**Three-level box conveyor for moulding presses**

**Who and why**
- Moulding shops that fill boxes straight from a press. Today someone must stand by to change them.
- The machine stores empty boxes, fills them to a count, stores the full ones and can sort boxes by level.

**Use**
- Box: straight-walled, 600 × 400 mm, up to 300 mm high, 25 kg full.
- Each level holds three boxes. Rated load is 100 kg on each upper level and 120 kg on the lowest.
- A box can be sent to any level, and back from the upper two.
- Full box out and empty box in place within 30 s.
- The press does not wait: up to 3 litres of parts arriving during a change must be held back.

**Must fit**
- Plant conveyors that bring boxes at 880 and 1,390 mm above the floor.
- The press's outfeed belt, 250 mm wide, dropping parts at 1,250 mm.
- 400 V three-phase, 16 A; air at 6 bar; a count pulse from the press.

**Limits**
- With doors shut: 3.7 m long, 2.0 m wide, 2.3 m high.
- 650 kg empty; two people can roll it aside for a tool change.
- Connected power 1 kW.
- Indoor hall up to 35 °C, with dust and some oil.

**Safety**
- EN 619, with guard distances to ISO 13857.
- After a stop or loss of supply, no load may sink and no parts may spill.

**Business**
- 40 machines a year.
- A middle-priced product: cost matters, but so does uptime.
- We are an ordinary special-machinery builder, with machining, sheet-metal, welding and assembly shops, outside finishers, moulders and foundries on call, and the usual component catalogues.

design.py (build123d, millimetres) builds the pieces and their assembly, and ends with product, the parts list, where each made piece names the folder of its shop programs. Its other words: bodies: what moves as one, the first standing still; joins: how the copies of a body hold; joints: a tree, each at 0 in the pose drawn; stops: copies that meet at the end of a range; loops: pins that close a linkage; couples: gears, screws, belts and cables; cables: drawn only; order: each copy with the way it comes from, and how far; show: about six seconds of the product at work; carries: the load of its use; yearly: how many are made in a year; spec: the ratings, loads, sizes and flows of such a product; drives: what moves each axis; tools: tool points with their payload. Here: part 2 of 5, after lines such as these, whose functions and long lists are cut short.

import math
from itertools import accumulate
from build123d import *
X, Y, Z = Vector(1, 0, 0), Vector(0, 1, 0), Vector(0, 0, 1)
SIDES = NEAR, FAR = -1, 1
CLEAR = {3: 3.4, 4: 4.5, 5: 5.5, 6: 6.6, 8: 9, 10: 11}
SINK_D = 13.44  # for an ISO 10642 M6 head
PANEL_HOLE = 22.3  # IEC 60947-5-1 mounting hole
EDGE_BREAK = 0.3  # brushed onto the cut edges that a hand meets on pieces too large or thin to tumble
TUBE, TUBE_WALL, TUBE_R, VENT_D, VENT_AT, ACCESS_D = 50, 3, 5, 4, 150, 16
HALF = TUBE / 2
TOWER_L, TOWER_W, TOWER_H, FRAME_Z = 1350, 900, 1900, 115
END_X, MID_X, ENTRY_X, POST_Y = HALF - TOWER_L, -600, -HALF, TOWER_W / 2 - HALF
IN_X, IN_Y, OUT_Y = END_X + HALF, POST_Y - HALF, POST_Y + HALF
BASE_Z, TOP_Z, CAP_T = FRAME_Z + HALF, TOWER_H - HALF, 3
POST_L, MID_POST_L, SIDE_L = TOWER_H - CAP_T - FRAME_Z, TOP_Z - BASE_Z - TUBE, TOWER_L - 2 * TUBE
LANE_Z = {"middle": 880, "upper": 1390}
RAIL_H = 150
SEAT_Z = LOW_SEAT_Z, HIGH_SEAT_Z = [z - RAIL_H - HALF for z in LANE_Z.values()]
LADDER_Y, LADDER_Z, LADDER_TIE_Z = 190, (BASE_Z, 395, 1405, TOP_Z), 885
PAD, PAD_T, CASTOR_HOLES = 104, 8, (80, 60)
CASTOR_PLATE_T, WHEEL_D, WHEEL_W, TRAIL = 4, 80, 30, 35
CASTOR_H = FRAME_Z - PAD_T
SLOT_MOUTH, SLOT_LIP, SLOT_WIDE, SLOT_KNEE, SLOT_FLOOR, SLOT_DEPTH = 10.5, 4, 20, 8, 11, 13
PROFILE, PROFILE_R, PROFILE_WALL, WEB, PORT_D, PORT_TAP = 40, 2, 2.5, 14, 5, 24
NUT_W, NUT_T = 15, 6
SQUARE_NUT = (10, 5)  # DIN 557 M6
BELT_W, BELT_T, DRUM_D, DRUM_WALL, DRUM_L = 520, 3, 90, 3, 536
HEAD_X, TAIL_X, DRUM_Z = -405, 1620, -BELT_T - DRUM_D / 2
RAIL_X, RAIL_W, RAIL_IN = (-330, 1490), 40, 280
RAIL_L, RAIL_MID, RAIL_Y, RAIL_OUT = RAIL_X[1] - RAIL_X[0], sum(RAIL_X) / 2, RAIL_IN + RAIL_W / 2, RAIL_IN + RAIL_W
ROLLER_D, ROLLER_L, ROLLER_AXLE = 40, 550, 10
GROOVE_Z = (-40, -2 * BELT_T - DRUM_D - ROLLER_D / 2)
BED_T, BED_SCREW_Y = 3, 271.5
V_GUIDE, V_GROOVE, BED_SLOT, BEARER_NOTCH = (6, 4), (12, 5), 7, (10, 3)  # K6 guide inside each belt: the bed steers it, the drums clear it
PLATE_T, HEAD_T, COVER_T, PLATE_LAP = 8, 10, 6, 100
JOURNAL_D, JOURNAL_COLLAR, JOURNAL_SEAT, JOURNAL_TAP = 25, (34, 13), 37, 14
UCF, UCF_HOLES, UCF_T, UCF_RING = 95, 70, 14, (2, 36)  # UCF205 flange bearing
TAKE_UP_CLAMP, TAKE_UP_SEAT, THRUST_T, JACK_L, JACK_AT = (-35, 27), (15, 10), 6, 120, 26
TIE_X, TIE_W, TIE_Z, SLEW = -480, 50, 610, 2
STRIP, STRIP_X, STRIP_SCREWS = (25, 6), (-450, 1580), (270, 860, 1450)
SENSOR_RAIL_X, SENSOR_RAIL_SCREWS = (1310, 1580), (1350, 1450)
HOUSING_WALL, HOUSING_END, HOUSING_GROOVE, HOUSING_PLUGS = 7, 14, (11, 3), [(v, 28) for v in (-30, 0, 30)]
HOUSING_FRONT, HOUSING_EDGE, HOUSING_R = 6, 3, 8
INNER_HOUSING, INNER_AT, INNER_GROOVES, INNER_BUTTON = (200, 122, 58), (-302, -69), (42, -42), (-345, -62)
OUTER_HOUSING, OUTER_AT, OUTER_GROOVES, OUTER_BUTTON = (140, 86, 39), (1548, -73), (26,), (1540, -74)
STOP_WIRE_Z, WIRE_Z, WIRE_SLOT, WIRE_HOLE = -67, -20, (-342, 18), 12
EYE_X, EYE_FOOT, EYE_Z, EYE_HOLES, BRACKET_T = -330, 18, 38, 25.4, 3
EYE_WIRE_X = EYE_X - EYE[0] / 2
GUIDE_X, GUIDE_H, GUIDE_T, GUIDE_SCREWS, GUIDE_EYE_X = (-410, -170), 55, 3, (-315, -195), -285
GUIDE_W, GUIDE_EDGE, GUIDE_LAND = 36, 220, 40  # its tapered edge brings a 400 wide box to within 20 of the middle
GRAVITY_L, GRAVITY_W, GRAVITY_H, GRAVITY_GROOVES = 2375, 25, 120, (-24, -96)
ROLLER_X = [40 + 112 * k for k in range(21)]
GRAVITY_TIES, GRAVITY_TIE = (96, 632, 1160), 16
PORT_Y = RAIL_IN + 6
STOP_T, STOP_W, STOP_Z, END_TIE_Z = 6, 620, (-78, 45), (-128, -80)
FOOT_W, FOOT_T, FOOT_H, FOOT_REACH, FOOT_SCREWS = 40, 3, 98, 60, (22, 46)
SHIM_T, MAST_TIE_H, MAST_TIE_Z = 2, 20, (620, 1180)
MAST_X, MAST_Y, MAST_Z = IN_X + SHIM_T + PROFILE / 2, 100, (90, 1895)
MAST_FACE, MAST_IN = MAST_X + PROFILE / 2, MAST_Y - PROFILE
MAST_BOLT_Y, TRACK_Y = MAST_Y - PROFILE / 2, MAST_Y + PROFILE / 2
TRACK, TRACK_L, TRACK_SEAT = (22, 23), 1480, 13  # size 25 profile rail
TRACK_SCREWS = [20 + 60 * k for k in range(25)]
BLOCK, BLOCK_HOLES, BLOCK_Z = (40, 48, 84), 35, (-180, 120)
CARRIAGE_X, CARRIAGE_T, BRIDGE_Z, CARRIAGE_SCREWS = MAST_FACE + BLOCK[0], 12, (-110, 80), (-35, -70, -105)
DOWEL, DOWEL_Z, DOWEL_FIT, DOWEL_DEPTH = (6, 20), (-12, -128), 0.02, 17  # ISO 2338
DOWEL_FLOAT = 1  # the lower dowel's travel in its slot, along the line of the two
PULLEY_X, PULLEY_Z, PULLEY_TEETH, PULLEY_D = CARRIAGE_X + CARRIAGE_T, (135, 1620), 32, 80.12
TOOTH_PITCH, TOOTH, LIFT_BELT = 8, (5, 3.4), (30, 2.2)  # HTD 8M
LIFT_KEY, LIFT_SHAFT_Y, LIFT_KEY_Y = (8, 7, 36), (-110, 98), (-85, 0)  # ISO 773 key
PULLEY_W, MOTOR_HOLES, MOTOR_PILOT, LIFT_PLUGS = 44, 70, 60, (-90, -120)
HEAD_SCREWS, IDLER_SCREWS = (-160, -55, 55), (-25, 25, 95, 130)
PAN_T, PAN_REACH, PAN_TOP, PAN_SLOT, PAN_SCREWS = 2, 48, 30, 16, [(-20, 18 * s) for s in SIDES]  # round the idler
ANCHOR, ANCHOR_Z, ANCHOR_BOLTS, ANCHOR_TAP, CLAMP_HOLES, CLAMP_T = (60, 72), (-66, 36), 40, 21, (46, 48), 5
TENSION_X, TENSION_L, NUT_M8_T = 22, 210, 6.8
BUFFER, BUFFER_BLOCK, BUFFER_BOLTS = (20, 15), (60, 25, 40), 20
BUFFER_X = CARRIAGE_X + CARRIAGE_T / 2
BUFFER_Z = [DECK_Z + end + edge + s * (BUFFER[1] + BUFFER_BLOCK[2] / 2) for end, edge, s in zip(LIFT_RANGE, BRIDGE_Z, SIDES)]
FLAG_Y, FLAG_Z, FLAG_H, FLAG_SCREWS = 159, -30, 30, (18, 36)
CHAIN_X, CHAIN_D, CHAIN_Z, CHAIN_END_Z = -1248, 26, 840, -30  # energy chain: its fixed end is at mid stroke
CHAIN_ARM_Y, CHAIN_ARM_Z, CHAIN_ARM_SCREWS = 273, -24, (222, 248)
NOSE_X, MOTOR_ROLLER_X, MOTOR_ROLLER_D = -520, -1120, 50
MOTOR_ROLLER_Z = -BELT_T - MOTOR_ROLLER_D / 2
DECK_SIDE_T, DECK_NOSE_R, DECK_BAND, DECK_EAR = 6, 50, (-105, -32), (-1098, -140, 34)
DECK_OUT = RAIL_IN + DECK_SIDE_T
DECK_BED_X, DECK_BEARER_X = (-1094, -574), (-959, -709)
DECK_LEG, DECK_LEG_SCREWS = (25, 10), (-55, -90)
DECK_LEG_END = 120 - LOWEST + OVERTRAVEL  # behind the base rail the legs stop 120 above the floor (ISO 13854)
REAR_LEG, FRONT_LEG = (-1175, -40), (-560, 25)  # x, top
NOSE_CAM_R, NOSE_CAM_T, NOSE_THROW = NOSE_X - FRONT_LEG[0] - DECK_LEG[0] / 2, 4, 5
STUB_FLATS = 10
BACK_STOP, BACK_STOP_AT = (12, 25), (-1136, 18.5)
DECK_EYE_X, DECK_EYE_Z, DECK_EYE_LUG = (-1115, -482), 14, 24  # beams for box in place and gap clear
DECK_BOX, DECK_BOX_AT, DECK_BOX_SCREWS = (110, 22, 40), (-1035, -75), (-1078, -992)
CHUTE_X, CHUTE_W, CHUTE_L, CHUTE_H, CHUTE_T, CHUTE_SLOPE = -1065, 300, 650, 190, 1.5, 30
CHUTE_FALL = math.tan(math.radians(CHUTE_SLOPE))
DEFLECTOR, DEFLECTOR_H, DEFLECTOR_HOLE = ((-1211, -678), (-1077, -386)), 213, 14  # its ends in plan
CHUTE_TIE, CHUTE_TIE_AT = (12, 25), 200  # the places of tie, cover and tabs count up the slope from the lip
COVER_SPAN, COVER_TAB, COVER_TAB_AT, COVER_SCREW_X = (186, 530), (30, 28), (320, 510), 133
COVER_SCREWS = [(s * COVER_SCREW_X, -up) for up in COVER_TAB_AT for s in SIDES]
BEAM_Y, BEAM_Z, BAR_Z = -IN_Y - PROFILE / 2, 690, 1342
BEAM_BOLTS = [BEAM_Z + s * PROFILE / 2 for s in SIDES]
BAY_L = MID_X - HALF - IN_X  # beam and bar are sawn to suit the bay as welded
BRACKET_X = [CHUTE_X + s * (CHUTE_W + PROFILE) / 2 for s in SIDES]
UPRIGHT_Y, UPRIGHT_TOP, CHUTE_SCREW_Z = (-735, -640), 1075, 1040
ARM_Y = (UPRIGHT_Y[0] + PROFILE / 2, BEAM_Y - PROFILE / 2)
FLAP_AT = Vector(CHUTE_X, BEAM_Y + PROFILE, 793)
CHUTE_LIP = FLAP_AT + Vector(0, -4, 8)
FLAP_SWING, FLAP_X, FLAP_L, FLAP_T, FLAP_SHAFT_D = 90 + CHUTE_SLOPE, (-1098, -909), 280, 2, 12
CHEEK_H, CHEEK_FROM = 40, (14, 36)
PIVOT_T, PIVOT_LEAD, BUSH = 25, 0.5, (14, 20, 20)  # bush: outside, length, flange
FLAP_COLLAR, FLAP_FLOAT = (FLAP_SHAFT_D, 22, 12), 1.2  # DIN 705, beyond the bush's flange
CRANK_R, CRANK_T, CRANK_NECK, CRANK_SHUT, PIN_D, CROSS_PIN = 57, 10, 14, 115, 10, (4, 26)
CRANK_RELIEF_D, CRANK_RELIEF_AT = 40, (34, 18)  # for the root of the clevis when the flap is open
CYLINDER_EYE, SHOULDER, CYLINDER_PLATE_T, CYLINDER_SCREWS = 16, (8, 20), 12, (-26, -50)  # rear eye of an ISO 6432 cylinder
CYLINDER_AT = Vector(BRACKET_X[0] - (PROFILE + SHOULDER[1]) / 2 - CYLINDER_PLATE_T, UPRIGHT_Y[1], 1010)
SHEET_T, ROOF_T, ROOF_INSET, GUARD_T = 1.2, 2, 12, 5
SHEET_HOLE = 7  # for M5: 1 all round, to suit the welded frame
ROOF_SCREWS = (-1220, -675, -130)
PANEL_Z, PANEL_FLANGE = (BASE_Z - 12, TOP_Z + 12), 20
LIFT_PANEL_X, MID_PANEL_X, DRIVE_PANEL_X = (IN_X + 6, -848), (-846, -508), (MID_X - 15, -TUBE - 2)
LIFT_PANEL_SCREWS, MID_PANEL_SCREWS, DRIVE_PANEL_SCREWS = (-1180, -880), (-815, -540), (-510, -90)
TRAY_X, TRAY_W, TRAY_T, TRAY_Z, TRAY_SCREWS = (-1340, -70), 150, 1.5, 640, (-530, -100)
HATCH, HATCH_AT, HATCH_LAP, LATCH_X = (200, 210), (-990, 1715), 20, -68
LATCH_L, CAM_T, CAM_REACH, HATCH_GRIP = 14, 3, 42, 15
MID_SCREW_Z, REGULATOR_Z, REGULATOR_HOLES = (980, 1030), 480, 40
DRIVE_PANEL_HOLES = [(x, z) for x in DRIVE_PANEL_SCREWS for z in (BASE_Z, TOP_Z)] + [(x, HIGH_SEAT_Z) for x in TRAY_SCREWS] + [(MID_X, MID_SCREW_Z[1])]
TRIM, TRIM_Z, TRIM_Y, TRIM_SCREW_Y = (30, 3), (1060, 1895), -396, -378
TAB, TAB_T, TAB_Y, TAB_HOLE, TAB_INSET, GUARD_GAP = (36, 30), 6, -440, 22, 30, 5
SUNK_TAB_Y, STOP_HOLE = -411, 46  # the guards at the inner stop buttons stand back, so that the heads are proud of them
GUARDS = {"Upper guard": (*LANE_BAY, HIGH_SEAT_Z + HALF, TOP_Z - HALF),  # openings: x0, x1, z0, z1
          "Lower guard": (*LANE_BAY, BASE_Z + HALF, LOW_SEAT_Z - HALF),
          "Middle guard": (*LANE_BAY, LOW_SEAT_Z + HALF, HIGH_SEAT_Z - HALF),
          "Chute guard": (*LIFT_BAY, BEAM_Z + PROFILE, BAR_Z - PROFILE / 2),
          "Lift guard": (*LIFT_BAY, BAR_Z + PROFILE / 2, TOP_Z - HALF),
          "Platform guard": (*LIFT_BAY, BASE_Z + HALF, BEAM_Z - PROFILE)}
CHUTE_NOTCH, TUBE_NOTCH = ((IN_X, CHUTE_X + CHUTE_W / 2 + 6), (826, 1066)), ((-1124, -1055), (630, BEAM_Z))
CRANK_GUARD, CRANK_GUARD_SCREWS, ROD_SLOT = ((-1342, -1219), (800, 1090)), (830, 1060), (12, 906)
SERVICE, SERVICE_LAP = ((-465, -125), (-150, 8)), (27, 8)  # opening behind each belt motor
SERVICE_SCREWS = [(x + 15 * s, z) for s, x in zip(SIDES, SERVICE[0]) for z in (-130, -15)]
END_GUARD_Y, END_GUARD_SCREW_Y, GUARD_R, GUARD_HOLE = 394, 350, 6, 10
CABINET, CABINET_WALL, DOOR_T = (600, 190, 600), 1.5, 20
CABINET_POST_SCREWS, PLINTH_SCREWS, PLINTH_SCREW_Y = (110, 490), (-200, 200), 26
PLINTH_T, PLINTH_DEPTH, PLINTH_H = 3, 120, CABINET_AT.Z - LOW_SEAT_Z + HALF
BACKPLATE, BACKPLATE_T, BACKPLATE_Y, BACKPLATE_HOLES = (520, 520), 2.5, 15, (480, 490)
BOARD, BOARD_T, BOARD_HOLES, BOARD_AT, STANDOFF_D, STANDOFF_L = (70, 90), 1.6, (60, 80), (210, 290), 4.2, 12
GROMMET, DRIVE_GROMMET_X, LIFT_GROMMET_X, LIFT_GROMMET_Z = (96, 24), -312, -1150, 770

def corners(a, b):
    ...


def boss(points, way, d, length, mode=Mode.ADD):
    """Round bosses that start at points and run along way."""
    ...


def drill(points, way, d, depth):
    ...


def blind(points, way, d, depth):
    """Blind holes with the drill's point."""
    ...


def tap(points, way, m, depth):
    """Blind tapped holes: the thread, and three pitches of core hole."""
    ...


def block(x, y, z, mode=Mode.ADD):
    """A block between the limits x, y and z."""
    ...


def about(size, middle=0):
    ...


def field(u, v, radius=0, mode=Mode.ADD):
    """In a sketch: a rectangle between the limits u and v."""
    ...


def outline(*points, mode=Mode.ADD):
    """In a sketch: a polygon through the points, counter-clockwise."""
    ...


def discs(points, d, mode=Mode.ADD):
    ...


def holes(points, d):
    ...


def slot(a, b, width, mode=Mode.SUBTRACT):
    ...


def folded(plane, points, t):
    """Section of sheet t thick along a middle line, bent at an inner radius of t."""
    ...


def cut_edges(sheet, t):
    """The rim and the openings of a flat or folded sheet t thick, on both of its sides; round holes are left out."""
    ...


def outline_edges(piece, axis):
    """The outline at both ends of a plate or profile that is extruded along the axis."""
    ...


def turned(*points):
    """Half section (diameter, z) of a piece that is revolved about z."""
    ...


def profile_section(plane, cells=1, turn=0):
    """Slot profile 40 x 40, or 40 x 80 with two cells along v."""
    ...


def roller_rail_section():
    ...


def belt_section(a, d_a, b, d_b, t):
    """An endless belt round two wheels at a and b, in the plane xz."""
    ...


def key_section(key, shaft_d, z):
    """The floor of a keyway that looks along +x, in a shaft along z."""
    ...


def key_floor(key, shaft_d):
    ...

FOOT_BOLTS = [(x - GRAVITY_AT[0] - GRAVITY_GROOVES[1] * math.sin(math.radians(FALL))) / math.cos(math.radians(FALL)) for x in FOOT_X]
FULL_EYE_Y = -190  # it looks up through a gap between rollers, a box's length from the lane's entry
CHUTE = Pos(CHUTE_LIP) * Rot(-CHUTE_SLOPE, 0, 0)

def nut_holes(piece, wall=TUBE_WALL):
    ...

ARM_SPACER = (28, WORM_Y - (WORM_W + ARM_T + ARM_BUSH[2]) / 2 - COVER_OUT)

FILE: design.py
def make_torque_spacer():
    with BuildPart() as spacer:
        boss([(0, 0, 0)], Z, *ARM_SPACER)
        chamfer(spacer.edges().filter_by(GeomType.CIRCLE).sort_by(Axis.Z)[-1], 0.5)
        drill([(0, 0, 0)], Z, CLEAR[8], ARM_SPACER[1])
    return spacer.part


def countersunk(points):
    with Locations(*points):
        CounterSinkHole(CLEAR[6] / 2, SINK_D / 2, counter_sink_angle=90)


def make_edge_strip():
    with BuildPart() as strip:
        block(STRIP_X, about(STRIP[0]), (0, STRIP[1]))
        countersunk([(x, 0, STRIP[1]) for x in STRIP_SCREWS])
        drill([(EYE_X + EYE_FOOT, 0, 0)], Z, CLEAR[6], STRIP[1])
        drill([(EYE_WIRE_X, 0, 0)], Z, WIRE_HOLE, STRIP[1])
    return strip.part


def make_sensor_rail():
    with BuildPart() as strip:
        block((0, SENSOR_RAIL_X[1] - SENSOR_RAIL_X[0]), about(STRIP[0]), (0, STRIP[1]))
        drill([(SENSOR_RAIL_SCREWS[0] - SENSOR_RAIL_X[0], 0, 0)], Z, CLEAR[6], STRIP[1])
        countersunk([(SENSOR_RAIL_SCREWS[1] - SENSOR_RAIL_X[0], 0, STRIP[1])])
    return strip.part


def make_shear_guard():
    with BuildPart() as strip:
        block(about(TIE_W), (0, STRIP[1]), (0, LANE_Z["upper"] - 40 - TIE_Z))
        drill([(0, 0, z - RAIL_H / 2 - TIE_Z) for z in LANE_Z.values()], Y, 6, STRIP[1])
    return strip.part


def housing_screws(size, grooves):
    return [(s * (size[0] - HOUSING_END) / 2, v) for s, v in zip(SIDES, (grooves[-1], grooves[0]))]


def stop_housing(size, grooves, button, plugs=()):
    """A stop button's housing, open toward z = 0, with its screws in the grooves and spare cable holes in one end."""
    length, width, thick = size
    with BuildPart() as housing:
        block(about(length), about(width), (0, thick))
        chamfer(housing.edges().filter_by(Axis.X).group_by(Axis.Z)[-1], HOUSING_EDGE)
        with BuildSketch():
            RectangleRounded(length - 2 * HOUSING_END, width - 2 * HOUSING_WALL, HOUSING_R)
        extrude(amount=thick - HOUSING_FRONT, mode=Mode.SUBTRACT)
        for v in grooves:
            block(about(length), about(HOUSING_GROOVE[0], v), (thick - HOUSING_GROOVE[1], thick), Mode.SUBTRACT)
        drill([(*button, 0)], Z, PANEL_HOLE, thick)
        drill([(u, v, 0) for u, v in housing_screws(size, grooves)], Z, CLEAR[5], thick)
        for place in plugs:
            drill([(length / 2, *place)], -X, WIRE_HOLE, HOUSING_END)
    return housing.part


def make_inner_housing():
    return stop_housing(INNER_HOUSING, INNER_GROOVES, (INNER_BUTTON[0] - INNER_AT[0], INNER_BUTTON[1] - INNER_AT[1]), HOUSING_PLUGS)


def make_outer_housing():
    return stop_housing(OUTER_HOUSING, OUTER_GROOVES, (OUTER_BUTTON[0] - OUTER_AT[0], OUTER_BUTTON[1] - OUTER_AT[1]))


def make_box_guide():
    t, length, half, reach = GUIDE_T, GUIDE_X[1] - GUIDE_X[0], GUIDE_W / 2, GUIDE_EDGE - RAIL_Y
    with BuildPart() as guide:
        extrude(folded(Plane.YZ, [(-half, t / 2), (half - t / 2, t / 2), (half - t / 2, GUIDE_H - t / 2), (reach, GUIDE_H - t / 2)], t), length, X)
        with BuildSketch():
            outline((GUIDE_LAND, reach), (length, reach), (length, -half))
        extrude(amount=GUIDE_H, mode=Mode.SUBTRACT)
        drill([(x - GUIDE_X[0], 0, 0) for x in GUIDE_SCREWS], Z, CLEAR[6], t)
        drill([(x - GUIDE_X[0], 0, GUIDE_H) for x in GUIDE_SCREWS], -Z, 12, t)
        nut_holes("Box guide", t)
    return guide.part


def make_eye_bracket():
    t = BRACKET_T
    with BuildPart() as bracket:
        extrude(folded(Plane.XZ, [(EYE_FOOT + 11, t / 2), (t / 2, t / 2), (t / 2, EYE_Z + 20)], t), amount=11, both=True)
        drill([(EYE_FOOT, 0, 0)], Z, CLEAR[6], t)
        drill([(0, 0, z) for z in about(EYE_HOLES, EYE_Z)], X, 3, t)
    return bracket.part


# ---------------------------------------------------------------- roller lane

def make_far_roller_rail():
    with BuildPart() as rail:
        extrude(roller_rail_section(), amount=GRAVITY_L)
        drill([(x, 0, GRAVITY_GROOVES[0]) for x in ROLLER_X], Y, ROLLER_AXLE + 0.2, GRAVITY_W - SLOT_DEPTH)
        drill([(x, 0, GRAVITY_GROOVES[1]) for x in (*GRAVITY_TIES, *FOOT_BOLTS)], Y, CLEAR[6], GRAVITY_W - SLOT_DEPTH)
        drill([(GRAVITY_L, PORT_Y - RAIL_IN, z) for z in GRAVITY_GROOVES], -X, 6, PORT_TAP)
    return rail.part


def make_near_roller_rail():
    return mirror(make_far_roller_rail(), Plane.XZ)


def make_roller_tie():
    with BuildPart() as tie:
        Box(GRAVITY_TIE, 2 * RAIL_IN, GRAVITY_TIE)
        for s in SIDES:
            tap([(0, s * RAIL_IN, 0)], Y * -s, 6, 16)
        drill([(GRAVITY_TIE / 2, FULL_EYE_Y, 0)], -X, 6, GRAVITY_TIE)
    return tie.part


def make_end_stop(deburred=True):
    with BuildPart() as plate:
        with BuildSketch(Plane.YZ):
            field(about(STOP_W), STOP_Z, 8)
            holes([(s * PORT_Y, GRAVITY_GROOVES[0]) for s in SIDES], CLEAR[6])
        extrude(amount=STOP_T)
        if deburred:
            chamfer(cut_edges(plate, STOP_T), EDGE_BREAK)
    return plate.part


def make_end_tie(deburred=True):
    with BuildPart() as plate:
        with BuildSketch(Plane.YZ):
            field(about(STOP_W), END_TIE_Z, 3)
            holes([(s * PORT_Y, GRAVITY_GROOVES[1]) for s in SIDES], CLEAR[6])
        extrude(amount=THRUST_T)
        if deburred:
            chamfer(cut_edges(plate, THRUST_T), EDGE_BREAK)
    return plate.part


def make_lane_foot():
    t = FOOT_T
    with BuildPart() as foot:
        extrude(folded(Plane.YZ, [(FOOT_REACH, t / 2), (t / 2, t / 2), (t / 2, FOOT_H)], t), amount=FOOT_W / 2, both=True)
        drill([(0, y, 0) for y in FOOT_SCREWS], Z, CLEAR[6], t)
        with BuildSketch(Plane.XZ):
            slot((0, 30), (0, FOOT_H - 11), CLEAR[6], Mode.ADD)  # sets the lane's fall
        extrude(amount=-t, mode=Mode.SUBTRACT)
    return foot.part


# ---------------------------------------------------------------- lift

def make_mast():
    front = [z for middle in BUFFER_Z for z in about(BUFFER_BOLTS, middle)]
    across = [PULLEY_Z[0] + z for z in IDLER_SCREWS] + [PULLEY_Z[1] + z for z in HEAD_SCREWS] + list(MAST_TIE_Z)
    with BuildPart() as mast:
        extrude(profile_section(Plane.XY, 2), amount=MAST_Z[1] - MAST_Z[0])
        chamfer(outline_edges(mast, Axis.Z), EDGE_BREAK)
        drill([(-PROFILE / 2, MAST_BOLT_Y - MAST_Y, z - MAST_Z[0]) for z in front], X, CLEAR[6], PROFILE)
        drill([(0, -PROFILE, z - MAST_Z[0]) for z in across], Y, CLEAR[6], 2 * PROFILE)
    return mast.part


def make_mast_tie():  # its milled ends keep the masts parallel and square to each other
    with BuildPart() as tie:
        Box(PROFILE, 2 * MAST_IN, MAST_TIE_H)
        for s in SIDES:
            tap([(0, s * MAST_IN, 0)], Y * -s, 6, 16)
    return tie.part


def make_nut_bar():
    with BuildPart() as bar:
        block((-NUT_T, 0), about(NUT_W), (0, TRACK_L))
        drill([(0, 0, z) for z in TRACK_SCREWS], -X, 6, NUT_T)
    return bar.part


def drive_plate_outline():
    """In a sketch: a plate at the lift's drive, with a tail along the mast for its third screw."""
    back, front = about(36, MAST_X - PULLEY_X)
    field((back, 52), (-70, 70), 8)
    field((back, front), (HEAD_SCREWS[0] - 13, 70), 8)
    holes([(MAST_X - PULLEY_X, z) for z in HEAD_SCREWS], 6)


def make_motor_plate():
    with BuildPart() as plate:
        with BuildSketch(Plane.XZ):
            drive_plate_outline()
            holes([(0, 0)], MOTOR_PILOT + 0.3)
            holes(corners(MOTOR_HOLES, MOTOR_HOLES), CLEAR[8])
        extrude(amount=PLATE_T / 2, both=True)
    return plate.part


def make_bearing_plate():
    with BuildPart() as plate:
        with BuildSketch(Plane.XZ):
            drive_plate_outline()
            holes([(0, 0)], JOURNAL_COLLAR[0] + 6)
            holes(corners(UCF_HOLES, UCF_HOLES), 10)
        extrude(amount=HEAD_T / 2, both=True)
    return plate.part


def make_idler_plate():
    back, front = about(36, MAST_X - PULLEY_X)
    top = IDLER_SCREWS[-1] + 13
    with BuildPart() as plate:
        with BuildSketch(Plane.XZ) as face:
            outline((back, -38), (22, -38), (22, 38), (-10, 38), (front, top), (back, top))
            fillet(face.vertices(), 8)
            holes([(MAST_X - PULLEY_X, z) for z in IDLER_SCREWS] + PAN_SCREWS, 6)
            holes([(0, 0)], CLEAR[8])
        extrude(amount=PLATE_T / 2, both=True)
    return plate.part


def make_idler_guard():  # a pan that keeps a hand under the frame out of the belt's nips
    t, end, cheek = PAN_T, PAN_REACH + PAN_T / 2, MAST_IN + PAN_T / 2
    with BuildPart() as pan:
        extrude(folded(Plane.XZ, [(-end, PAN_TOP), (-end, -end), (end, -end), (end, PAN_TOP)], t), amount=MAST_IN - PLATE_T - 1, both=True)
        extrude(folded(Plane.YZ, [(-cheek, PAN_TOP), (-cheek, -end), (cheek, -end), (cheek, PAN_TOP)], t), amount=PAN_REACH - 2 * t, both=True)
        with BuildSketch(Plane.XZ):
            slot((0, 0), (0, PAN_TOP + t), PAN_SLOT, Mode.ADD)  # clears the spindle's screws
            discs(PAN_SCREWS, CLEAR[6])
        extrude(amount=MAST_IN + t, both=True, mode=Mode.SUBTRACT)
    return pan.part


LIFT_SHAFT = [(JOURNAL_D - 2, LIFT_SHAFT_Y[0]), (JOURNAL_D - 0.03, LIFT_SHAFT_Y[0] + 1), (JOURNAL_D - 0.03, PULLEY_W / 2), (31, PULLEY_W / 2),
              (31, MAST_IN + UCF_RING[0]), (JOURNAL_D, MAST_IN + UCF_RING[0]), (JOURNAL_D, LIFT_SHAFT_Y[1] - 1), (JOURNAL_D - 2, LIFT_SHAFT_Y[1])]


def make_lift_shaft():
    with BuildPart() as shaft:
        revolve(turned((0, LIFT_SHAFT_Y[0]), *LIFT_SHAFT, (0, LIFT_SHAFT_Y[1])), Axis.Z)
        for z in LIFT_KEY_Y:
            extrude(key_section(LIFT_KEY, JOURNAL_D, z), amount=LIFT_KEY[1], mode=Mode.SUBTRACT)
    return shaft.part


def make_carriage_plate(deburred=True):
    inner, outer = about(BLOCK[1] + 4, TRACK_Y + 1)
    low, high = BLOCK_Z[0] - 35, BLOCK_Z[1] + 35
    half = [(inner, BRIDGE_Z[0]), (inner, low), (outer, low), (RAIL_IN, DECK_EAR[1]), (RAIL_IN, 0), (RAIL_IN - 60, 0), (outer, high), (inner, high), (inner, BRIDGE_Z[1])]
    with BuildPart() as plate:
        with BuildSketch(Plane.YZ):
            outline(*half, *[(-y, z) for y, z in half[::-1]])
            holes([(s * TRACK_Y + u, z + v) for s in SIDES for z in BLOCK_Z for u, v in corners(BLOCK_HOLES, BLOCK_HOLES)], CLEAR[6])
            for y in about(ANCHOR_BOLTS):
                holes([(y, ANCHOR_Z[1])], CLEAR[8])
                slot((y, ANCHOR_Z[0] - 4), (y, ANCHOR_Z[0] + 16), CLEAR[8])  # the lower anchor slides to tension the belt
            holes([(FLAG_Y + y, FLAG_Z) for y in FLAG_SCREWS] + [(y, CHAIN_ARM_Z) for y in CHAIN_ARM_SCREWS], 5)
        extrude(amount=CARRIAGE_T)
        for s in SIDES:
            tap([(CARRIAGE_T / 2, s * RAIL_IN, z) for z in CARRIAGE_SCREWS], Y * -s, 6, 16)
            blind([(CARRIAGE_T / 2, s * RAIL_IN, z) for z in DOWEL_Z], Y * -s, DOWEL[0] - DOWEL_FIT, DOWEL_DEPTH)
        if deburred:
            chamfer(outline_edges(plate, Axis.X), EDGE_BREAK)
    return plate.part


ANCHOR_GROOVES, ANCHOR_RELIEF = [TOOTH_PITCH * (k - 3.5) for k in range(8)], (8, 4)


def make_belt_anchor():  # grooved for HTD 8M teeth
    reach = PULLEY_D / 2
    with BuildPart() as anchor:
        block((0, reach), about(ANCHOR[0]), about(ANCHOR[1]))
        with BuildSketch(Plane.XZ):
            for z in ANCHOR_GROOVES:
                slot((reach - TOOTH[1] + TOOTH[0] / 2, z), (reach + TOOTH[0], z), TOOTH[0], Mode.ADD)
        extrude(amount=ANCHOR[0], both=True, mode=Mode.SUBTRACT)
        tap([(reach, y, z) for y, z in corners(*CLAMP_HOLES)], -X, 6, ANCHOR_TAP)
        drill([(reach, y, z) for y, z in corners(*CLAMP_HOLES)], -X, *ANCHOR_RELIEF)
        tap([(0, y, 0) for y in about(ANCHOR_BOLTS)], X, 8, ANCHOR_TAP)
        drill([(TENSION_X, 0, -ANCHOR[1] / 2)], Z, CLEAR[8], ANCHOR[1])
    return anchor.part


def make_belt_clamp():
    with BuildPart() as clamp:
        with BuildSketch(Plane.YZ):
            RectangleRounded(ANCHOR[0] + 6, ANCHOR[1], 4)
            holes(corners(*CLAMP_HOLES), CLEAR[6])
        extrude(amount=CLAMP_T)
    return clamp.part


def make_buffer_block():
    with BuildPart() as stop:
        block((0, BUFFER_BLOCK[0]), about(BUFFER_BLOCK[1]), about(BUFFER_BLOCK[2]))
        tap([(0, 0, z) for z in about(BUFFER_BOLTS)], X, 6, 16)
        tap([(BUFFER_X - MAST_FACE, 0, BUFFER_BLOCK[2] / 2)], -Z, 6, 16)
    return stop.part


def make_switch_flag():
    t = BRACKET_T
    with BuildPart() as flag:
        extrude(folded(Plane.XY, [(MAST_X - 6 - CARRIAGE_X, t / 2), (-t / 2, t / 2), (-t / 2, FLAG_SCREWS[1] + 9)], t), amount=FLAG_H / 2, both=True)
        drill([(0, y, 0) for y in FLAG_SCREWS], -X, CLEAR[5], t)
    return flag.part


def make_chain_arm():  # carries the energy chain's moving end
    t, edge = BRACKET_T, CHAIN_ARM_Y - BRACKET_T / 2
    with BuildPart() as arm:
        extrude(folded(Plane.XY.offset(CHAIN_ARM_Z), [(CHAIN_X - 22 - CARRIAGE_X, edge), (-t / 2, edge), (-t / 2, CHAIN_ARM_SCREWS[0] - 10)], t), amount=20, both=True)
        drill([(0, y, CHAIN_ARM_Z) for y in CHAIN_ARM_SCREWS], -X, CLEAR[5], t)
        nut_holes("Chain arm", t)
    return arm.part


# ---------------------------------------------------------------- platform

def platform_side(deburred, more_taps=()):
    ear, nose, stub, stop = (x - CARRIAGE_X for x in (DECK_EAR[0], NOSE_X, MOTOR_ROLLER_X, BACK_STOP_AT[0]))
    eyes = [(x - CARRIAGE_X, DECK_EYE_Z) for x in DECK_EYE_X]
    with BuildPart() as side:
        with BuildSketch(Plane.XZ) as face:
            outline((-4, DECK_EAR[1]), (ear - 60, DECK_EAR[1]), (ear - 20, DECK_BAND[0]), (nose - DECK_NOSE_R, DECK_BAND[0]), (nose, DRUM_Z - DECK_NOSE_R),
                    (nose, DRUM_Z + DECK_NOSE_R), (nose - DECK_NOSE_R, DRUM_Z + DECK_NOSE_R), (nose - DECK_NOSE_R, DECK_BAND[1]), (ear, DECK_BAND[1]),
                    (ear, DECK_EAR[2]), (-4, DECK_EAR[2]))
            fillet(face.vertices().group_by(Axis.X)[0] + face.vertices().group_by(Axis.Y)[-1].sort_by(Axis.X)[-1:], 8)
            discs([(nose, DRUM_Z)], 2 * DECK_NOSE_R)
            slot((nose, DRUM_Z), eyes[1], DECK_EYE_LUG, Mode.ADD)
            slot((nose - NOSE_THROW, DRUM_Z), (nose + NOSE_THROW, DRUM_Z), CLEAR[8])
            holes([(stub, MOTOR_ROLLER_Z)], 12.4)
            for s in SIDES:  # flats take the motor roller's torque
                field(about(12, stub), [MOTOR_ROLLER_Z + s * v for v in (STUB_FLATS / 2 + 0.15, 8)])
            holes([(x - CARRIAGE_X, GROOVE_Z[0]) for x in DECK_BEARER_X] + [(stop, BACK_STOP_AT[1])], CLEAR[6])
            holes([(CARRIAGE_T / 2, z) for z in CARRIAGE_SCREWS], CLEAR[6])
            holes([(CARRIAGE_T / 2, DOWEL_Z[0])], DOWEL[0] + DOWEL_FIT)  # the dowels take the platform's moment, in a hole and across a slot
            slot(*[(CARRIAGE_T / 2, z) for z in about(DOWEL_FLOAT, DOWEL_Z[1])], DOWEL[0] + DOWEL_FIT)
            holes([(x - CARRIAGE_X, z) for x in (REAR_LEG[0], FRONT_LEG[0]) for z in DECK_LEG_SCREWS] + list(more_taps), 5)
            holes(eyes, 12)  # M12 x 1 for the box sensors
        extrude(amount=DECK_SIDE_T / 2, both=True)
        if deburred:
            chamfer(outline_edges(side, Axis.Y), EDGE_BREAK)
    return side.part


def make_far_platform_side(deburred=True):
    return platform_side(deburred, [(x - CARRIAGE_X, DECK_BOX_AT[1]) for x in DECK_BOX_SCREWS])


def make_near_platform_side(deburred=True):
    return mirror(platform_side(deburred), Plane.XZ)


def make_back_stop():  # squares the box under the chute and keeps it off the lift's drive
    with BuildPart() as bar:
        Box(BACK_STOP[0], 2 * RAIL_IN, BACK_STOP[1])
        for s in SIDES:
            tap([(0, s * RAIL_IN, 0)], Y * -s, 6, 16)
    return bar.part


def make_nose_cam():  # turned by a key, it bears on the front leg and tensions the belt
    with BuildPart() as cam:
        with BuildSketch(Plane.XZ):
            discs([(0, -NOSE_THROW)], 2 * NOSE_CAM_R)
            holes([(0, 0)], 8.4)
            with Locations((0, -19)):
                RegularPolygon(4.1, 6, major_radius=False, mode=Mode.SUBTRACT)
        extrude(amount=NOSE_CAM_T / 2, both=True)
    return cam.part


def make_platform_bed():  # one of two halves; the belt's guide runs in the gap between them
    edge, low, middle = DECK_OUT - BED_T / 2, DECK_BAND[1] + BELT_T + 1, sum(DECK_BED_X) / 2
    with BuildPart() as bed:
        extrude(folded(Plane.YZ, [(BED_SLOT / 2, -BED_T / 2), (edge, -BED_T / 2), (edge, low)], BED_T), amount=DECK_BED_X[1] - middle, both=True)
        fillet(bed.edges().filter_by(Axis.Z).group_by(Axis.Y)[0], 10)
        drill([(x - middle, BED_SCREW_Y, 0) for x in DECK_BEARER_X], -Z, CLEAR[5], BED_T)
    return bed.part


def make_rear_deck_leg():
    with BuildPart() as leg:
        block(about(DECK_LEG[0]), about(DECK_LEG[1]), (DECK_LEG_END, REAR_LEG[1]))
        drill([(0, -DECK_LEG[1] / 2, z) for z in DECK_LEG_SCREWS], Y, CLEAR[5], DECK_LEG[1])
    return leg.part


def make_front_deck_leg():
    with BuildPart() as leg:
        block(about(DECK_LEG[0]), about(DECK_LEG[1]), (DECK_LEG_END, FRONT_LEG[1]))
        drill([(0, -DECK_LEG[1] / 2, z) for z in DECK_LEG_SCREWS], Y, CLEAR[5], DECK_LEG[1])
    return leg.part


# ---------------------------------------------------------------- chute

def tapped_ports(points, way, length):
    drill(points, way, 6, PORT_TAP)
    drill([Vector(p) + way * length for p in points], -way, 6, PORT_TAP)


def make_chute_beam():
    with BuildPart() as beam:
        extrude(profile_section(Plane.YZ, 2), amount=BAY_L)
        drill([(0, 0, z) for z in about(PROFILE)], X, 6, PORT_TAP)
        drill([(x - IN_X, -PROFILE / 2, z) for x in BRACKET_X for z in about(PROFILE)], Y, CLEAR[6], PROFILE)
    return beam.part


def make_guard_bar():
    with BuildPart() as bar:
        extrude(profile_section(Plane.YZ), amount=BAY_L)
        tapped_ports([(0, 0, 0)], X, BAY_L)
    return bar.part


def make_bracket_arm():
    with BuildPart() as arm:
        extrude(profile_section(Plane.ZX, 2, 90), amount=ARM_Y[1] - ARM_Y[0])
        tapped_ports([(0, 0, z) for z in about(PROFILE)], Y, ARM_Y[1] - ARM_Y[0])
        drill([(0, UPRIGHT_Y[1] - ARM_Y[0], -PROFILE)], Z, CLEAR[6], 2 * PROFILE)
    return arm.part


def make_front_upright():
    with BuildPart() as upright:
        extrude(profile_section(Plane.XY), amount=UPRIGHT_TOP - BEAM_Z + PROFILE)
        chamfer(outline_edges(upright, Axis.Z), EDGE_BREAK)
        drill([(-PROFILE / 2, 0, PROFILE / 2)], X, CLEAR[6], PROFILE)
        drill([(0, -PROFILE / 2, 1.5 * PROFILE)], Y, CLEAR[6], PROFILE)
    return upright.part


def make_rear_upright():
    with BuildPart() as upright:
        extrude(profile_section(Plane.XY), amount=UPRIGHT_TOP - BEAM_Z - PROFILE)
        chamfer(outline_edges(upright, Axis.Z), EDGE_BREAK)
        drill([(0, 0, 0)], Z, 6, PORT_TAP)
    return upright.part


def make_bracket_tie():
    with BuildPart() as tie:
        extrude(profile_section(Plane.YZ), amount=CHUTE_W)
        tapped_ports([(0, 0, 0)], X, CHUTE_W)
    return tie.part

def make_chute(deburred=True):
    t, edge, root = CHUTE_T, (CHUTE_W - CHUTE_T) / 2, CHUTE_H - 7
    with BuildPart() as chute:
        extrude(folded(Plane.XZ, [(-edge, CHUTE_H), (-edge, t / 2), (edge, t / 2), (edge, CHUTE_H)], t), CHUTE_L, -Y)
        with BuildSketch(Plane.YZ):  # the walls end upright at the flap
            outline((0, 2 * t), (0, CHUTE_H), (-(CHUTE_H - 2 * t) * CHUTE_FALL, CHUTE_H))
        extrude(amount=CHUTE_W, both=True, mode=Mode.SUBTRACT)
        fillet(chute.edges().filter_by(Axis.X).group_by(Axis.Z)[-1].group_by(Axis.Y)[0], 10)
        drill([(CHUTE.inverse() * Pos(CHUTE_X - CHUTE_W / 2, y, CHUTE_SCREW_Z)).position for y in UPRIGHT_Y], X, CLEAR[6], CHUTE_W)
        drill([(-CHUTE_W / 2, -CHUTE_TIE_AT, CHUTE_H - CHUTE_TIE[1] / 2)], X, CLEAR[6], CHUTE_W)
        for up in COVER_TAB_AT:  # tabs for the cover
            block(about(CHUTE_W), about(COVER_TAB[0] + 4 * t, -up), (root, CHUTE_H), Mode.SUBTRACT)
            for s in SIDES:
                tab = folded(Plane.XZ.offset(up), [(s * edge, root), (s * edge, CHUTE_H - t / 2), (s * (edge - COVER_TAB[1]), CHUTE_H - t / 2)], t)
                extrude(tab, amount=COVER_TAB[0] / 2, both=True)
        nut_holes("Chute", t)
        if deburred:  # the end at the flap, behind the guard, is brushed too but drawn square
            chamfer([rim for rim in cut_edges(chute, t) if rim.center().Y < -COVER_SPAN[0]], EDGE_BREAK)
    return chute.part


def make_chute_tie():  # holds the walls apart and bears the cover
    inside = CHUTE_W - 2 * CHUTE_T
    with BuildPart() as tie:
        Box(inside, *CHUTE_TIE)
        for s in SIDES:
            tap([(s * inside / 2, 0, 0)], X * -s, 6, 18)
    return tie.part


CHUTE_TIE_PLACE = Pos(0, -CHUTE_TIE_AT, CHUTE_H - CHUTE_TIE[1] / 2)
DEFLECTOR_WAY = Vector(DEFLECTOR[1]) - Vector(DEFLECTOR[0])
DEFLECTOR_EDGE = DEFLECTOR[0][1] - CHUTE_T / 2 * DEFLECTOR_WAY.normalized().X  # it stands on the floor with its uphill edge
DEFLECTOR_AT = Vector(*DEFLECTOR[0], CHUTE_LIP.Z + (CHUTE_LIP.Y - DEFLECTOR_EDGE) * CHUTE_FALL + CHUTE_T / math.cos(math.radians(CHUTE_SLOPE)))


def make_deflector(deburred=True):  # stands upright and leads all parts between the flap's cheeks
    length, drop, tie = DEFLECTOR_WAY.length, DEFLECTOR_WAY.Y * CHUTE_FALL, (CHUTE * CHUTE_TIE_PLACE).position
    (notch, notch_z), screw = [((y - DEFLECTOR_AT.Y) * length / DEFLECTOR_WAY.Y, z - DEFLECTOR_AT.Z) for y, z in ((tie.Y, tie.Z), (UPRIGHT_Y[1], CHUTE_SCREW_Z))]
    with BuildPart() as plate:
        with BuildSketch(Plane.XZ) as face:
            outline((0, 0), (length, -drop), (length, DEFLECTOR_H - drop), (0, DEFLECTOR_H))
            fillet(face.vertices().group_by(Axis.Y)[-1], 10)
            field(about(30, notch), (notch_z - 17, DEFLECTOR_H), 3, Mode.SUBTRACT)
            holes([screw], DEFLECTOR_HOLE)  # for the key to the screw behind it
        extrude(amount=CHUTE_T / 2, both=True)
        if deburred:
            chamfer(cut_edges(plate, CHUTE_T), EDGE_BREAK)
    return plate.part


def make_flap():  # its edge is welded to the shaft, so that it lies open at the chute's slope and just under its lip
    t, (left, right) = FLAP_T, [x - CHUTE_X - s * FLAP_T / 2 for s, x in zip(SIDES, FLAP_X)]
    with BuildPart() as flap:
        extrude(folded(Plane.XY.offset(CHEEK_FROM[0]), [(left, -CHEEK_H), (left, 0), (right, 0), (right, -CHEEK_H)], t), FLAP_L - CHEEK_FROM[0], Z)
        block((left + 2 * t, right - 2 * t), about(t), (FLAP_SHAFT_D / 2, CHEEK_FROM[0]))
        with BuildSketch(Plane.YZ):  # the cheeks clear the chute's floor
            outline((-CHEEK_H, CHEEK_FROM[0]), (-2.5 * t, CHEEK_FROM[0]), (-CHEEK_H, CHEEK_FROM[1]))
        extrude(amount=CHUTE_W, both=True, mode=Mode.SUBTRACT)
        fillet(flap.edges().filter_by(Axis.X).group_by(Axis.Z)[-1].group_by(Axis.Y)[0], 15)
    return flap.part


FLAP_SHAFT_X = (CYLINDER_AT.X - CHUTE_X - 9, BRACKET_X[1] - CHUTE_X + PIVOT_T / 2 + FLAP_COLLAR[2] + 2.5)


def make_flap_shaft():
    with BuildPart() as shaft:
        boss([(FLAP_SHAFT_X[0], 0, 0)], X, FLAP_SHAFT_D, FLAP_SHAFT_X[1] - FLAP_SHAFT_X[0])
        drill([(CYLINDER_AT.X - CHUTE_X, 0, -FLAP_SHAFT_D / 2)], Z, CROSS_PIN[0], FLAP_SHAFT_D)
    return shaft.part


def make_flap_crank():
    with BuildPart() as crank:
        with BuildSketch(Plane.YZ):
            field((0, CRANK_R), (-PIN_D, CRANK_NECK - PIN_D))  # the neck is set off to clear the clevis
            discs([(0, 0)], CROSS_PIN[1])
            discs([(CRANK_R, 0)], 2 * PIN_D)
            holes([(0, 0)], FLAP_SHAFT_D + 0.03)
            holes([(CRANK_R, 0)], PIN_D)
            holes([CRANK_RELIEF_AT], CRANK_RELIEF_D)
        extrude(amount=CRANK_T / 2, both=True)
        drill([(0, 0, -CROSS_PIN[1] / 2)], Z, *CROSS_PIN)
    return crank.part


def make_pivot_block():
    with BuildPart() as pivot:
        with BuildSketch(Plane.YZ):
            field(about(PROFILE), (BEAM_Z - PROFILE - FLAP_AT.Z, 0))
            Circle(PROFILE / 2)
            holes([(0, 0)], BUSH[0])
        extrude(amount=PIVOT_T / 2, both=True)
        chamfer(pivot.edges().filter_by(GeomType.CIRCLE).group_by(SortBy.RADIUS)[0], PIVOT_LEAD)
        drill([(0, -PROFILE / 2, z - FLAP_AT.Z) for z in BEAM_BOLTS], Y, CLEAR[6], PROFILE)
    return pivot.part


def make_cylinder_plate():
    with BuildPart() as plate:
        with BuildSketch():
            slot((0, 0), (0, CYLINDER_SCREWS[1]), 20, Mode.ADD)
            holes([(0, 0)], 6)
            holes([(0, v) for v in CYLINDER_SCREWS], CLEAR[6])
        extrude(amount=CYLINDER_PLATE_T)
    return plate.part


# ---------------------------------------------------------------- panels and guards

def make_roof(deburred=True):
    with BuildPart() as roof:
        with BuildSketch():
            Rectangle(TOWER_L - 2 * ROOF_INSET, TOWER_W - 2 * ROOF_INSET)
            with Locations(*corners(TOWER_L, TOWER_W)):
                RectangleRounded(2 * TUBE + 4, 2 * TUBE + 4, 3, mode=Mode.SUBTRACT)
            holes([(x + TOWER_L / 2, s * POST_Y) for x in ROOF_SCREWS for s in SIDES], SHEET_HOLE)
        extrude(amount=ROOF_T)
        if deburred:
            chamfer(cut_edges(roof, ROOF_T), EDGE_BREAK)
    return roof.part


def inner_panel(span, seam, screws):
    """A rear panel that laps the rails from inside; the edge at the seam is folded back between them."""
    t, s = SHEET_T, 1 if seam == max(span) else -1
    block((span[s < 0], seam - 4 * s), (-t, 0), PANEL_Z)
    extrude(folded(Plane.XY.offset(BASE_Z + HALF + 3), [(seam - 4 * s, -t / 2), (seam - s * t / 2, -t / 2), (seam - s * t / 2, PANEL_FLANGE)], t), MID_POST_L - 6, Z)
    drill([(x, 0, z) for x in screws for z in (BASE_Z, TOP_Z)], -Y, SHEET_HOLE, t)


def make_lift_panel(deburred=True):
    with BuildPart() as panel:
        inner_panel(LIFT_PANEL_X, LIFT_PANEL_X[1], LIFT_PANEL_SCREWS)
        with BuildSketch(Plane.XZ):
            with Locations(HATCH_AT):
                RectangleRounded(*HATCH, 8)
            with Locations((LIFT_GROMMET_X, LIFT_GROMMET_Z)):
                SlotOverall(*GROMMET)
        extrude(amount=SHEET_T, mode=Mode.SUBTRACT)
        nut_holes("Lift panel", SHEET_T)
        if deburred:
            chamfer(cut_edges(panel, SHEET_T), EDGE_BREAK)
    return panel.part


def make_mid_panel(deburred=True):
    with BuildPart() as panel:
        inner_panel(MID_PANEL_X, MID_PANEL_X[0], MID_PANEL_SCREWS)
        drill([(MID_X, 0, MID_SCREW_Z[0])], -Y, SHEET_HOLE, SHEET_T)
        if deburred:
            chamfer(cut_edges(panel, SHEET_T), EDGE_BREAK)
    return panel.part


def make_drive_panel(deburred=True):
    with BuildPart() as panel:
        with BuildSketch(Plane.XZ):
            field(DRIVE_PANEL_X, PANEL_Z, 4)
            holes(DRIVE_PANEL_HOLES + [(x, LOW_SEAT_Z) for x in TRAY_SCREWS] + [(MID_X, z) for z in about(REGULATOR_HOLES, REGULATOR_Z)], SHEET_HOLE)
            for z in LANE_Z.values():
                field(SERVICE[0], [z + v for v in SERVICE[1]], 8, Mode.SUBTRACT)
        extrude(amount=-SHEET_T)
        nut_holes("Drive panel", SHEET_T)
        if deburred:
            chamfer(cut_edges(panel, SHEET_T), EDGE_BREAK)
    return panel.part


def make_motor_cover(deburred=True):
    with BuildPart() as cover:
        with BuildSketch(Plane.XZ):
            field(*[(low - lap, high + lap) for (low, high), lap in zip(SERVICE, SERVICE_LAP)], 8)
            holes(SERVICE_SCREWS, CLEAR[5])
            with Locations((DRIVE_GROMMET_X, WIRE_Z)):
                SlotOverall(*GROMMET, mode=Mode.SUBTRACT)
        extrude(amount=-SHEET_T)
        if deburred:
            chamfer(cut_edges(cover, SHEET_T), EDGE_BREAK)
    return cover.part


def make_hatch(deburred=True):  # its free edge is folded out as a grip
    t, half, high = SHEET_T, HATCH[0] / 2 + HATCH_LAP, HATCH[1] / 2 + HATCH_LAP
    with BuildPart() as hatch:
        extrude(folded(Plane.XY, [(t / 2 - half, HATCH_GRIP), (t / 2 - half, t / 2), (half, t / 2)], t), amount=high, both=True)
        fillet(hatch.edges().filter_by(Axis.Y).group_by(Axis.X)[-1], 8)
        drill([(LATCH_X, 0, 0)], Y, PANEL_HOLE, t)
        nut_holes("Hatch", t)
        if deburred:
            chamfer(cut_edges(hatch, t), EDGE_BREAK)
    return hatch.part


def make_corner_trim():
    with BuildPart() as trim:
        block((0, TRIM[1]), (0, TRIM[0]), (0, TRIM_Z[1] - TRIM_Z[0]))
        block((0, TRIM[0]), (0, TRIM[1]), (0, TRIM_Z[1] - TRIM_Z[0]))
        drill([(0, TRIM_SCREW_Y - TRIM_Y, z - TRIM_Z[0]) for z in LADDER_Z[2:]], X, CLEAR[5], TRIM[1])
    return trim.part


def side_guard(x0, x1, z0, z1, notch=None, lane=None):
    with BuildPart() as guard:
        with BuildSketch() as face:
            Rectangle(x1 - x0 - 2 * GUARD_GAP, z1 - z0 - 2 * GUARD_GAP)
            if notch:
                field([x - (x0 + x1) / 2 for x in notch[0]], [z - (z0 + z1) / 2 for z in notch[1]], mode=Mode.SUBTRACT)
            fillet(face.vertices(), GUARD_R)
            holes(corners(x1 - x0 - 2 * TAB_HOLE, z1 - z0 - 2 * TAB_INSET), GUARD_HOLE)
            if lane:
                holes([(INNER_BUTTON[0] - (x0 + x1) / 2, LANE_Z[lane] + INNER_BUTTON[1] - (z0 + z1) / 2)], STOP_HOLE)
        extrude(amount=GUARD_T)
    return guard.part


def make_lift_guard():
    return side_guard(*GUARDS["Lift guard"])


def make_chute_guard():
    return side_guard(*GUARDS["Chute guard"], CHUTE_NOTCH)


def make_platform_guard():
    return side_guard(*GUARDS["Platform guard"], TUBE_NOTCH)


def make_middle_guard():
    return side_guard(*GUARDS["Middle guard"], lane="middle")


def make_upper_guard():
    return side_guard(*GUARDS["Upper guard"], lane="upper")


def make_lower_guard():
    return side_guard(*GUARDS["Lower guard"])


def make_end_guard():
    middle = (BASE_Z + TOP_Z) / 2
    with BuildPart() as guard:
        with BuildSketch():
            RectangleRounded(TOP_Z - BASE_Z + 44, 2 * END_GUARD_Y, GUARD_R)
            holes([(z - middle, s * END_GUARD_SCREW_Y) for z in LADDER_Z for s in SIDES], GUARD_HOLE)
        extrude(amount=GUARD_T)
    return guard.part


def make_crank_guard():  # closes the opening beside the chute, round the piston rod
    with BuildPart() as guard:
        with BuildSketch() as face:
            field(*[(low - start, high - start) for (low, high), start in zip(CRANK_GUARD, (END_X, CRANK_GUARD_SCREWS[0]))])
            slot((CYLINDER_AT.X - END_X, -CRANK_GUARD_SCREWS[0]), (CYLINDER_AT.X - END_X, ROD_SLOT[1] - CRANK_GUARD_SCREWS[0]), ROD_SLOT[0])
            fillet(face.vertices().group_by(Axis.Y)[0] + face.vertices().group_by(Axis.Y)[-1], GUARD_R)
            holes([(0, z - CRANK_GUARD_SCREWS[0]) for z in CRANK_GUARD_SCREWS], GUARD_HOLE)
        extrude(amount=GUARD_T)
    return guard.part


def make_chute_cover():  # clear; it keeps hands from the flap
    with BuildPart() as cover:
        with BuildSketch():
            field(about(CHUTE_W), [-up for up in COVER_SPAN], GUARD_R)
            holes(COVER_SCREWS, GUARD_HOLE)
        extrude(amount=GUARD_T)
    return cover.part


# ---------------------------------------------------------------- cabinet

def make_plinth(deburred=True):
    t, edge = PLINTH_T, (CABINET[0] - PLINTH_T) / 2
    with BuildPart() as plinth:
        extrude(folded(Plane.XY.offset(-PLINTH_H), [(-edge, PLINTH_DEPTH), (-edge, t / 2), (edge, t / 2), (edge, PLINTH_DEPTH)], t), PLINTH_H - 3 * t, Z)
        extrude(folded(Plane.YZ, [(t / 2, -3 * t), (t / 2, -t / 2), (PLINTH_SCREW_Y + 16, -t / 2)], t), amount=CABINET[0] / 2 - 4 * t, both=True)
        nut_holes("Plinth", t)
        drill([(x, 0, HALF - PLINTH_H) for x in PLINTH_SCREWS], Y, CLEAR[6], t)
        if deburred:
            chamfer(cut_edges(plinth, t), EDGE_BREAK)
    return plinth.part


def make_backplate():
    with BuildPart() as plate:
        with BuildSketch(Plane.XZ):
            with Locations((0, CABINET[2] / 2)):
                RectangleRounded(*BACKPLATE, 5)
                holes(corners(*BACKPLATE_HOLES), CLEAR[6])
            with Locations(BOARD_AT):
                holes(corners(*BOARD_HOLES), STANDOFF_D)
        extrude(amount=-BACKPLATE_T)
        nut_holes("Backplate", BACKPLATE_T)
    return plate.part


def make_cable_tray(deburred=True):
    t = TRAY_T
    with BuildPart() as tray:
        extrude(folded(Plane.YZ, [(t / 2, LOW_SEAT_Z - TRAY_Z + 15), (t / 2, t / 2), (TRAY_W - t / 2, t / 2), (TRAY_W - t / 2, 30)], t), TRAY_X[1] - TRAY_X[0], X)
        drill([(x - TRAY_X[0], 0, LOW_SEAT_Z - TRAY_Z) for x in (END_X, *TRAY_SCREWS)], Y, SHEET_HOLE, t)
        if deburred:
            chamfer(cut_edges(tray, t), EDGE_BREAK)
    return tray.part


def make_interface_board():  # count input and alarm contact for the press
    with BuildPart() as board:
        with BuildSketch():
            Rectangle(*BOARD)
            holes(corners(*BOARD_HOLES), 3.2)
        extrude(amount=BOARD_T)
    return board.part


# ---------------------------------------------------------------- standard parts

def hexagon(flats, z0, z1, mode=Mode.ADD):
    with BuildSketch(Plane.XY.offset(z0)) as face:
        RegularPolygon(flats / 2, 6, major_radius=False)
    extrude(face.sketch, amount=z1 - z0, mode=mode)


def make_cap_screw(m, length):
    head, key = {3: (5.5, 2.5), 4: (7, 3), 5: (8.5, 4), 6: (10, 5), 8: (13, 6), 10: (16, 8)}[m]
    with BuildPart() as screw:
        revolve(turned((0, -length), (m, -length), (m, 0), (head, 0), (head, m), (0, m)), Axis.Z)
        hexagon(key, m / 2, m, Mode.SUBTRACT)
    return screw.part


def make_button_screw(m, length):
    head, high, key = {5: (9.5, 2.75, 3), 6: (10.5, 3.3, 4), 8: (14, 4.4, 5)}[m]
    with BuildPart() as screw:
        revolve(turned((0, -length), (m, -length), (m, 0), (head, 0), (head, high / 4), (1.3 * key, high), (0, high)), Axis.Z)
        hexagon(key, high / 3, high, Mode.SUBTRACT)
    return screw.part


def make_sunk_screw(m, length):
    with BuildPart() as screw:
        revolve(turned((0, -length), (m, -length), (m, -0.62 * m), (2.24 * m, 0), (0, 0)), Axis.Z)
        hexagon(4, -2.5, 0, Mode.SUBTRACT)
    return screw.part


def make_tension_rod():
    with BuildPart() as rod:
        boss([(0, 0, 0)], -Z, 8, TENSION_L)
    return rod.part


def make_dowel():
    with BuildPart() as dowel:
        boss([(0, 0, 0)], Z, *DOWEL)
        chamfer(dowel.edges().filter_by(GeomType.CIRCLE), 0.6)
    return dowel.part


def make_nut(m, flats, high):
    with BuildPart() as nut:
        hexagon(flats, 0, high)
        drill([(0, 0, 0)], Z, m, high)
    return nut.part


def make_ring(outside, bore, width):
    with BuildPart() as ring:
        boss([(0, 0, 0)], Z, outside, width)
        drill([(0, 0, 0)], Z, bore, width)
    return ring.part


def make_set_screw(m, length):
    with BuildPart() as screw:
        boss([(0, 0, 0)], -Z, m, length)
        hexagon(m / 2, -m / 3, 0, Mode.SUBTRACT)
    return screw.part


def make_flanged_screw(length, flange, high):
    with BuildPart() as screw:
        revolve(turned((0, -length), (6, -length), (6, 0), (flange, 0), (flange, 1.2), (10.5, 1.4), (6, high), (0, high)), Axis.Z)
        hexagon(4, high - 2.2, high, Mode.SUBTRACT)
    return screw.part


def make_shoulder_screw():
    d, length = SHOULDER[0] - 0.03, SHOULDER[1]
    with BuildPart() as screw:
        revolve(turned((0, -11), (6, -11), (6, 0), (d, 0), (d, length), (13, length), (13, length + 5.5), (0, length + 5.5)), Axis.Z)
        hexagon(4, length + 2, length + 5.5, Mode.SUBTRACT)
    return screw.part


def make_slot_nut():
    with BuildPart() as nut:
        block(about(20), about(NUT_W), (-SLOT_LIP - NUT_T, -SLOT_LIP))
        block(about(20), about(SLOT_MOUTH - 0.5), (-SLOT_LIP, -1))
        drill([(0, 0, 0)], -Z, 6, SLOT_DEPTH)
    return nut.part


def make_square_nut():
    flats, high = SQUARE_NUT
    with BuildPart() as nut:
        block(about(flats), about(flats), (0, high))
        drill([(0, 0, 0)], Z, 6, high)
    return nut.part


def make_key(width, height, length):
    with BuildPart() as key:
        with BuildSketch(Plane.YZ):
            SlotOverall(length, width, 90)
        extrude(amount=height)
    return key.part


def keyed_bore(d, key, z0, z1):
    drill([(0, 0, z0)], Z, d, z1 - z0)
    block((0, key_floor(key, d) + key[1] + 0.3), about(key[0] + 0.03), (z0, z1), Mode.SUBTRACT)


def make_post_cap():
    with BuildPart() as cap:
        with BuildSketch():
            RectangleRounded(TUBE, TUBE, TUBE_R)
        extrude(amount=CAP_T)
        with BuildSketch():
            RectangleRounded(TUBE - 2 * TUBE_WALL, TUBE - 2 * TUBE_WALL, TUBE_R)
            Rectangle(38, 38, mode=Mode.SUBTRACT)
        extrude(amount=-14)
    return cap.part


def make_castor_plate():
    with BuildPart() as plate:
        with BuildSketch():
            RectangleRounded(100, 85, 8)
            holes(corners(*CASTOR_HOLES), CLEAR[8])
        extrude(amount=-CASTOR_PLATE_T)
        boss([(0, 0, 0)], -Z, 62, 10)
        boss([(0, 0, 0)], -Z, 14, 16)
    return plate.part


def make_castor_fork():
    axle = WHEEL_D / 2 - CASTOR_H
    with BuildPart() as fork:
        with BuildSketch(Plane.XZ):
            outline((-24, -14), (TRAIL - 9, axle - 5), (TRAIL + 10, axle), (27, -14))
            discs([(TRAIL, axle)], 21)
        extrude(amount=WHEEL_W / 2 + 4, both=True)
        block((-50, 90), about(WHEEL_W + 2), (-CASTOR_H, -16), Mode.SUBTRACT)
        boss([(0, 0, -10)], -Z, 68, 6)
        block((25, 85), about(26), (-16, -13))  # the brake pedal is drawn as part of the fork
        drill([(0, 0, 0)], -Z, 14.1, 16)
        boss([(TRAIL, -WHEEL_W / 2 - 8, axle)], Y, 12, WHEEL_W + 16)
    return fork.part


def make_castor_wheel():
    side = [(12.1, WHEEL_W / 2 + 0.8), (26, WHEEL_W / 2 + 0.8), (30, 7), (52, 7), (56, WHEEL_W / 2), (WHEEL_D - 8, WHEEL_W / 2), (WHEEL_D, WHEEL_W / 2 - 5)]
    with BuildPart() as wheel:
        revolve(turned(*[(d, -z) for d, z in side], *side[::-1]), Axis.Z)
    return wheel.part


def make_roller_axle():
    with BuildPart() as axle:
        Cylinder(ROLLER_AXLE / 2, 2 * RAIL_IN + 20)
        chamfer(axle.edges().filter_by(GeomType.CIRCLE), 1)
        Cylinder(7, 2 * RAIL_IN)
    return axle.part


def roller_shell(d, length, bore, wall):
    with BuildPart() as shell:
        Cylinder(d / 2, length)
        chamfer(shell.edges().filter_by(GeomType.CIRCLE), 2)
        Cylinder(d / 2 - wall, length - 24, mode=Mode.SUBTRACT)
        Cylinder(bore / 2, length, mode=Mode.SUBTRACT)
    return shell.part


def make_roller():
    return roller_shell(ROLLER_D, ROLLER_L, 14.1, 1.5)


def make_motor_roller():
    with BuildPart() as roller:
        add(roller_shell(MOTOR_ROLLER_D, ROLLER_L, 18.1, 1.5))
        Cylinder(MOTOR_ROLLER_D / 2, V_GROOVE[0] + 4)
        Cylinder(MOTOR_ROLLER_D / 2, V_GROOVE[0], mode=Mode.SUBTRACT)
        Cylinder(MOTOR_ROLLER_D / 2 - V_GROOVE[1], V_GROOVE[0])
        Cylinder(MOTOR_ROLLER_D / 2 - V_GROOVE[1] - 2, V_GROOVE[0] + 4, mode=Mode.SUBTRACT)
    return roller.part


def make_motor_roller_core():
    with BuildPart() as core:
        Cylinder(9, 2 * RAIL_IN)
        boss([(0, 0, 20)], Z, 44, 230)  # motor and planetary gear
        with BuildSketch():
            Circle(6)
            Rectangle(12, STUB_FLATS, mode=Mode.INTERSECT)
        extrude(amount=RAIL_IN + 14, both=True)
    return core.part


def guided_belt(a, d_a, b, d_b):  # the guide's flanks are drawn upright
    with BuildPart() as belt:
        extrude(belt_section(a, d_a, b, d_b, BELT_T), amount=BELT_W / 2, both=True)
        extrude(belt_section(a, d_a - 2 * V_GUIDE[1], b, d_b - 2 * V_GUIDE[1], V_GUIDE[1]), amount=V_GUIDE[0] / 2, both=True)
    return belt.part


def make_lane_belt():
    return guided_belt((HEAD_X, DRUM_Z), DRUM_D, (TAIL_X, DRUM_Z), DRUM_D)


def make_platform_belt():
    return guided_belt((MOTOR_ROLLER_X, MOTOR_ROLLER_Z), MOTOR_ROLLER_D, (NOSE_X, DRUM_Z), DRUM_D)


def make_lift_belt():  # a toothed, open length whose ends travel with the anchors; drawn as a smooth loop that stands still
    with BuildPart() as belt:
        extrude(belt_section((0, PULLEY_Z[0]), PULLEY_D, (0, PULLEY_Z[1]), PULLEY_D, LIFT_BELT[1]), amount=LIFT_BELT[0] / 2, both=True)
    return belt.part
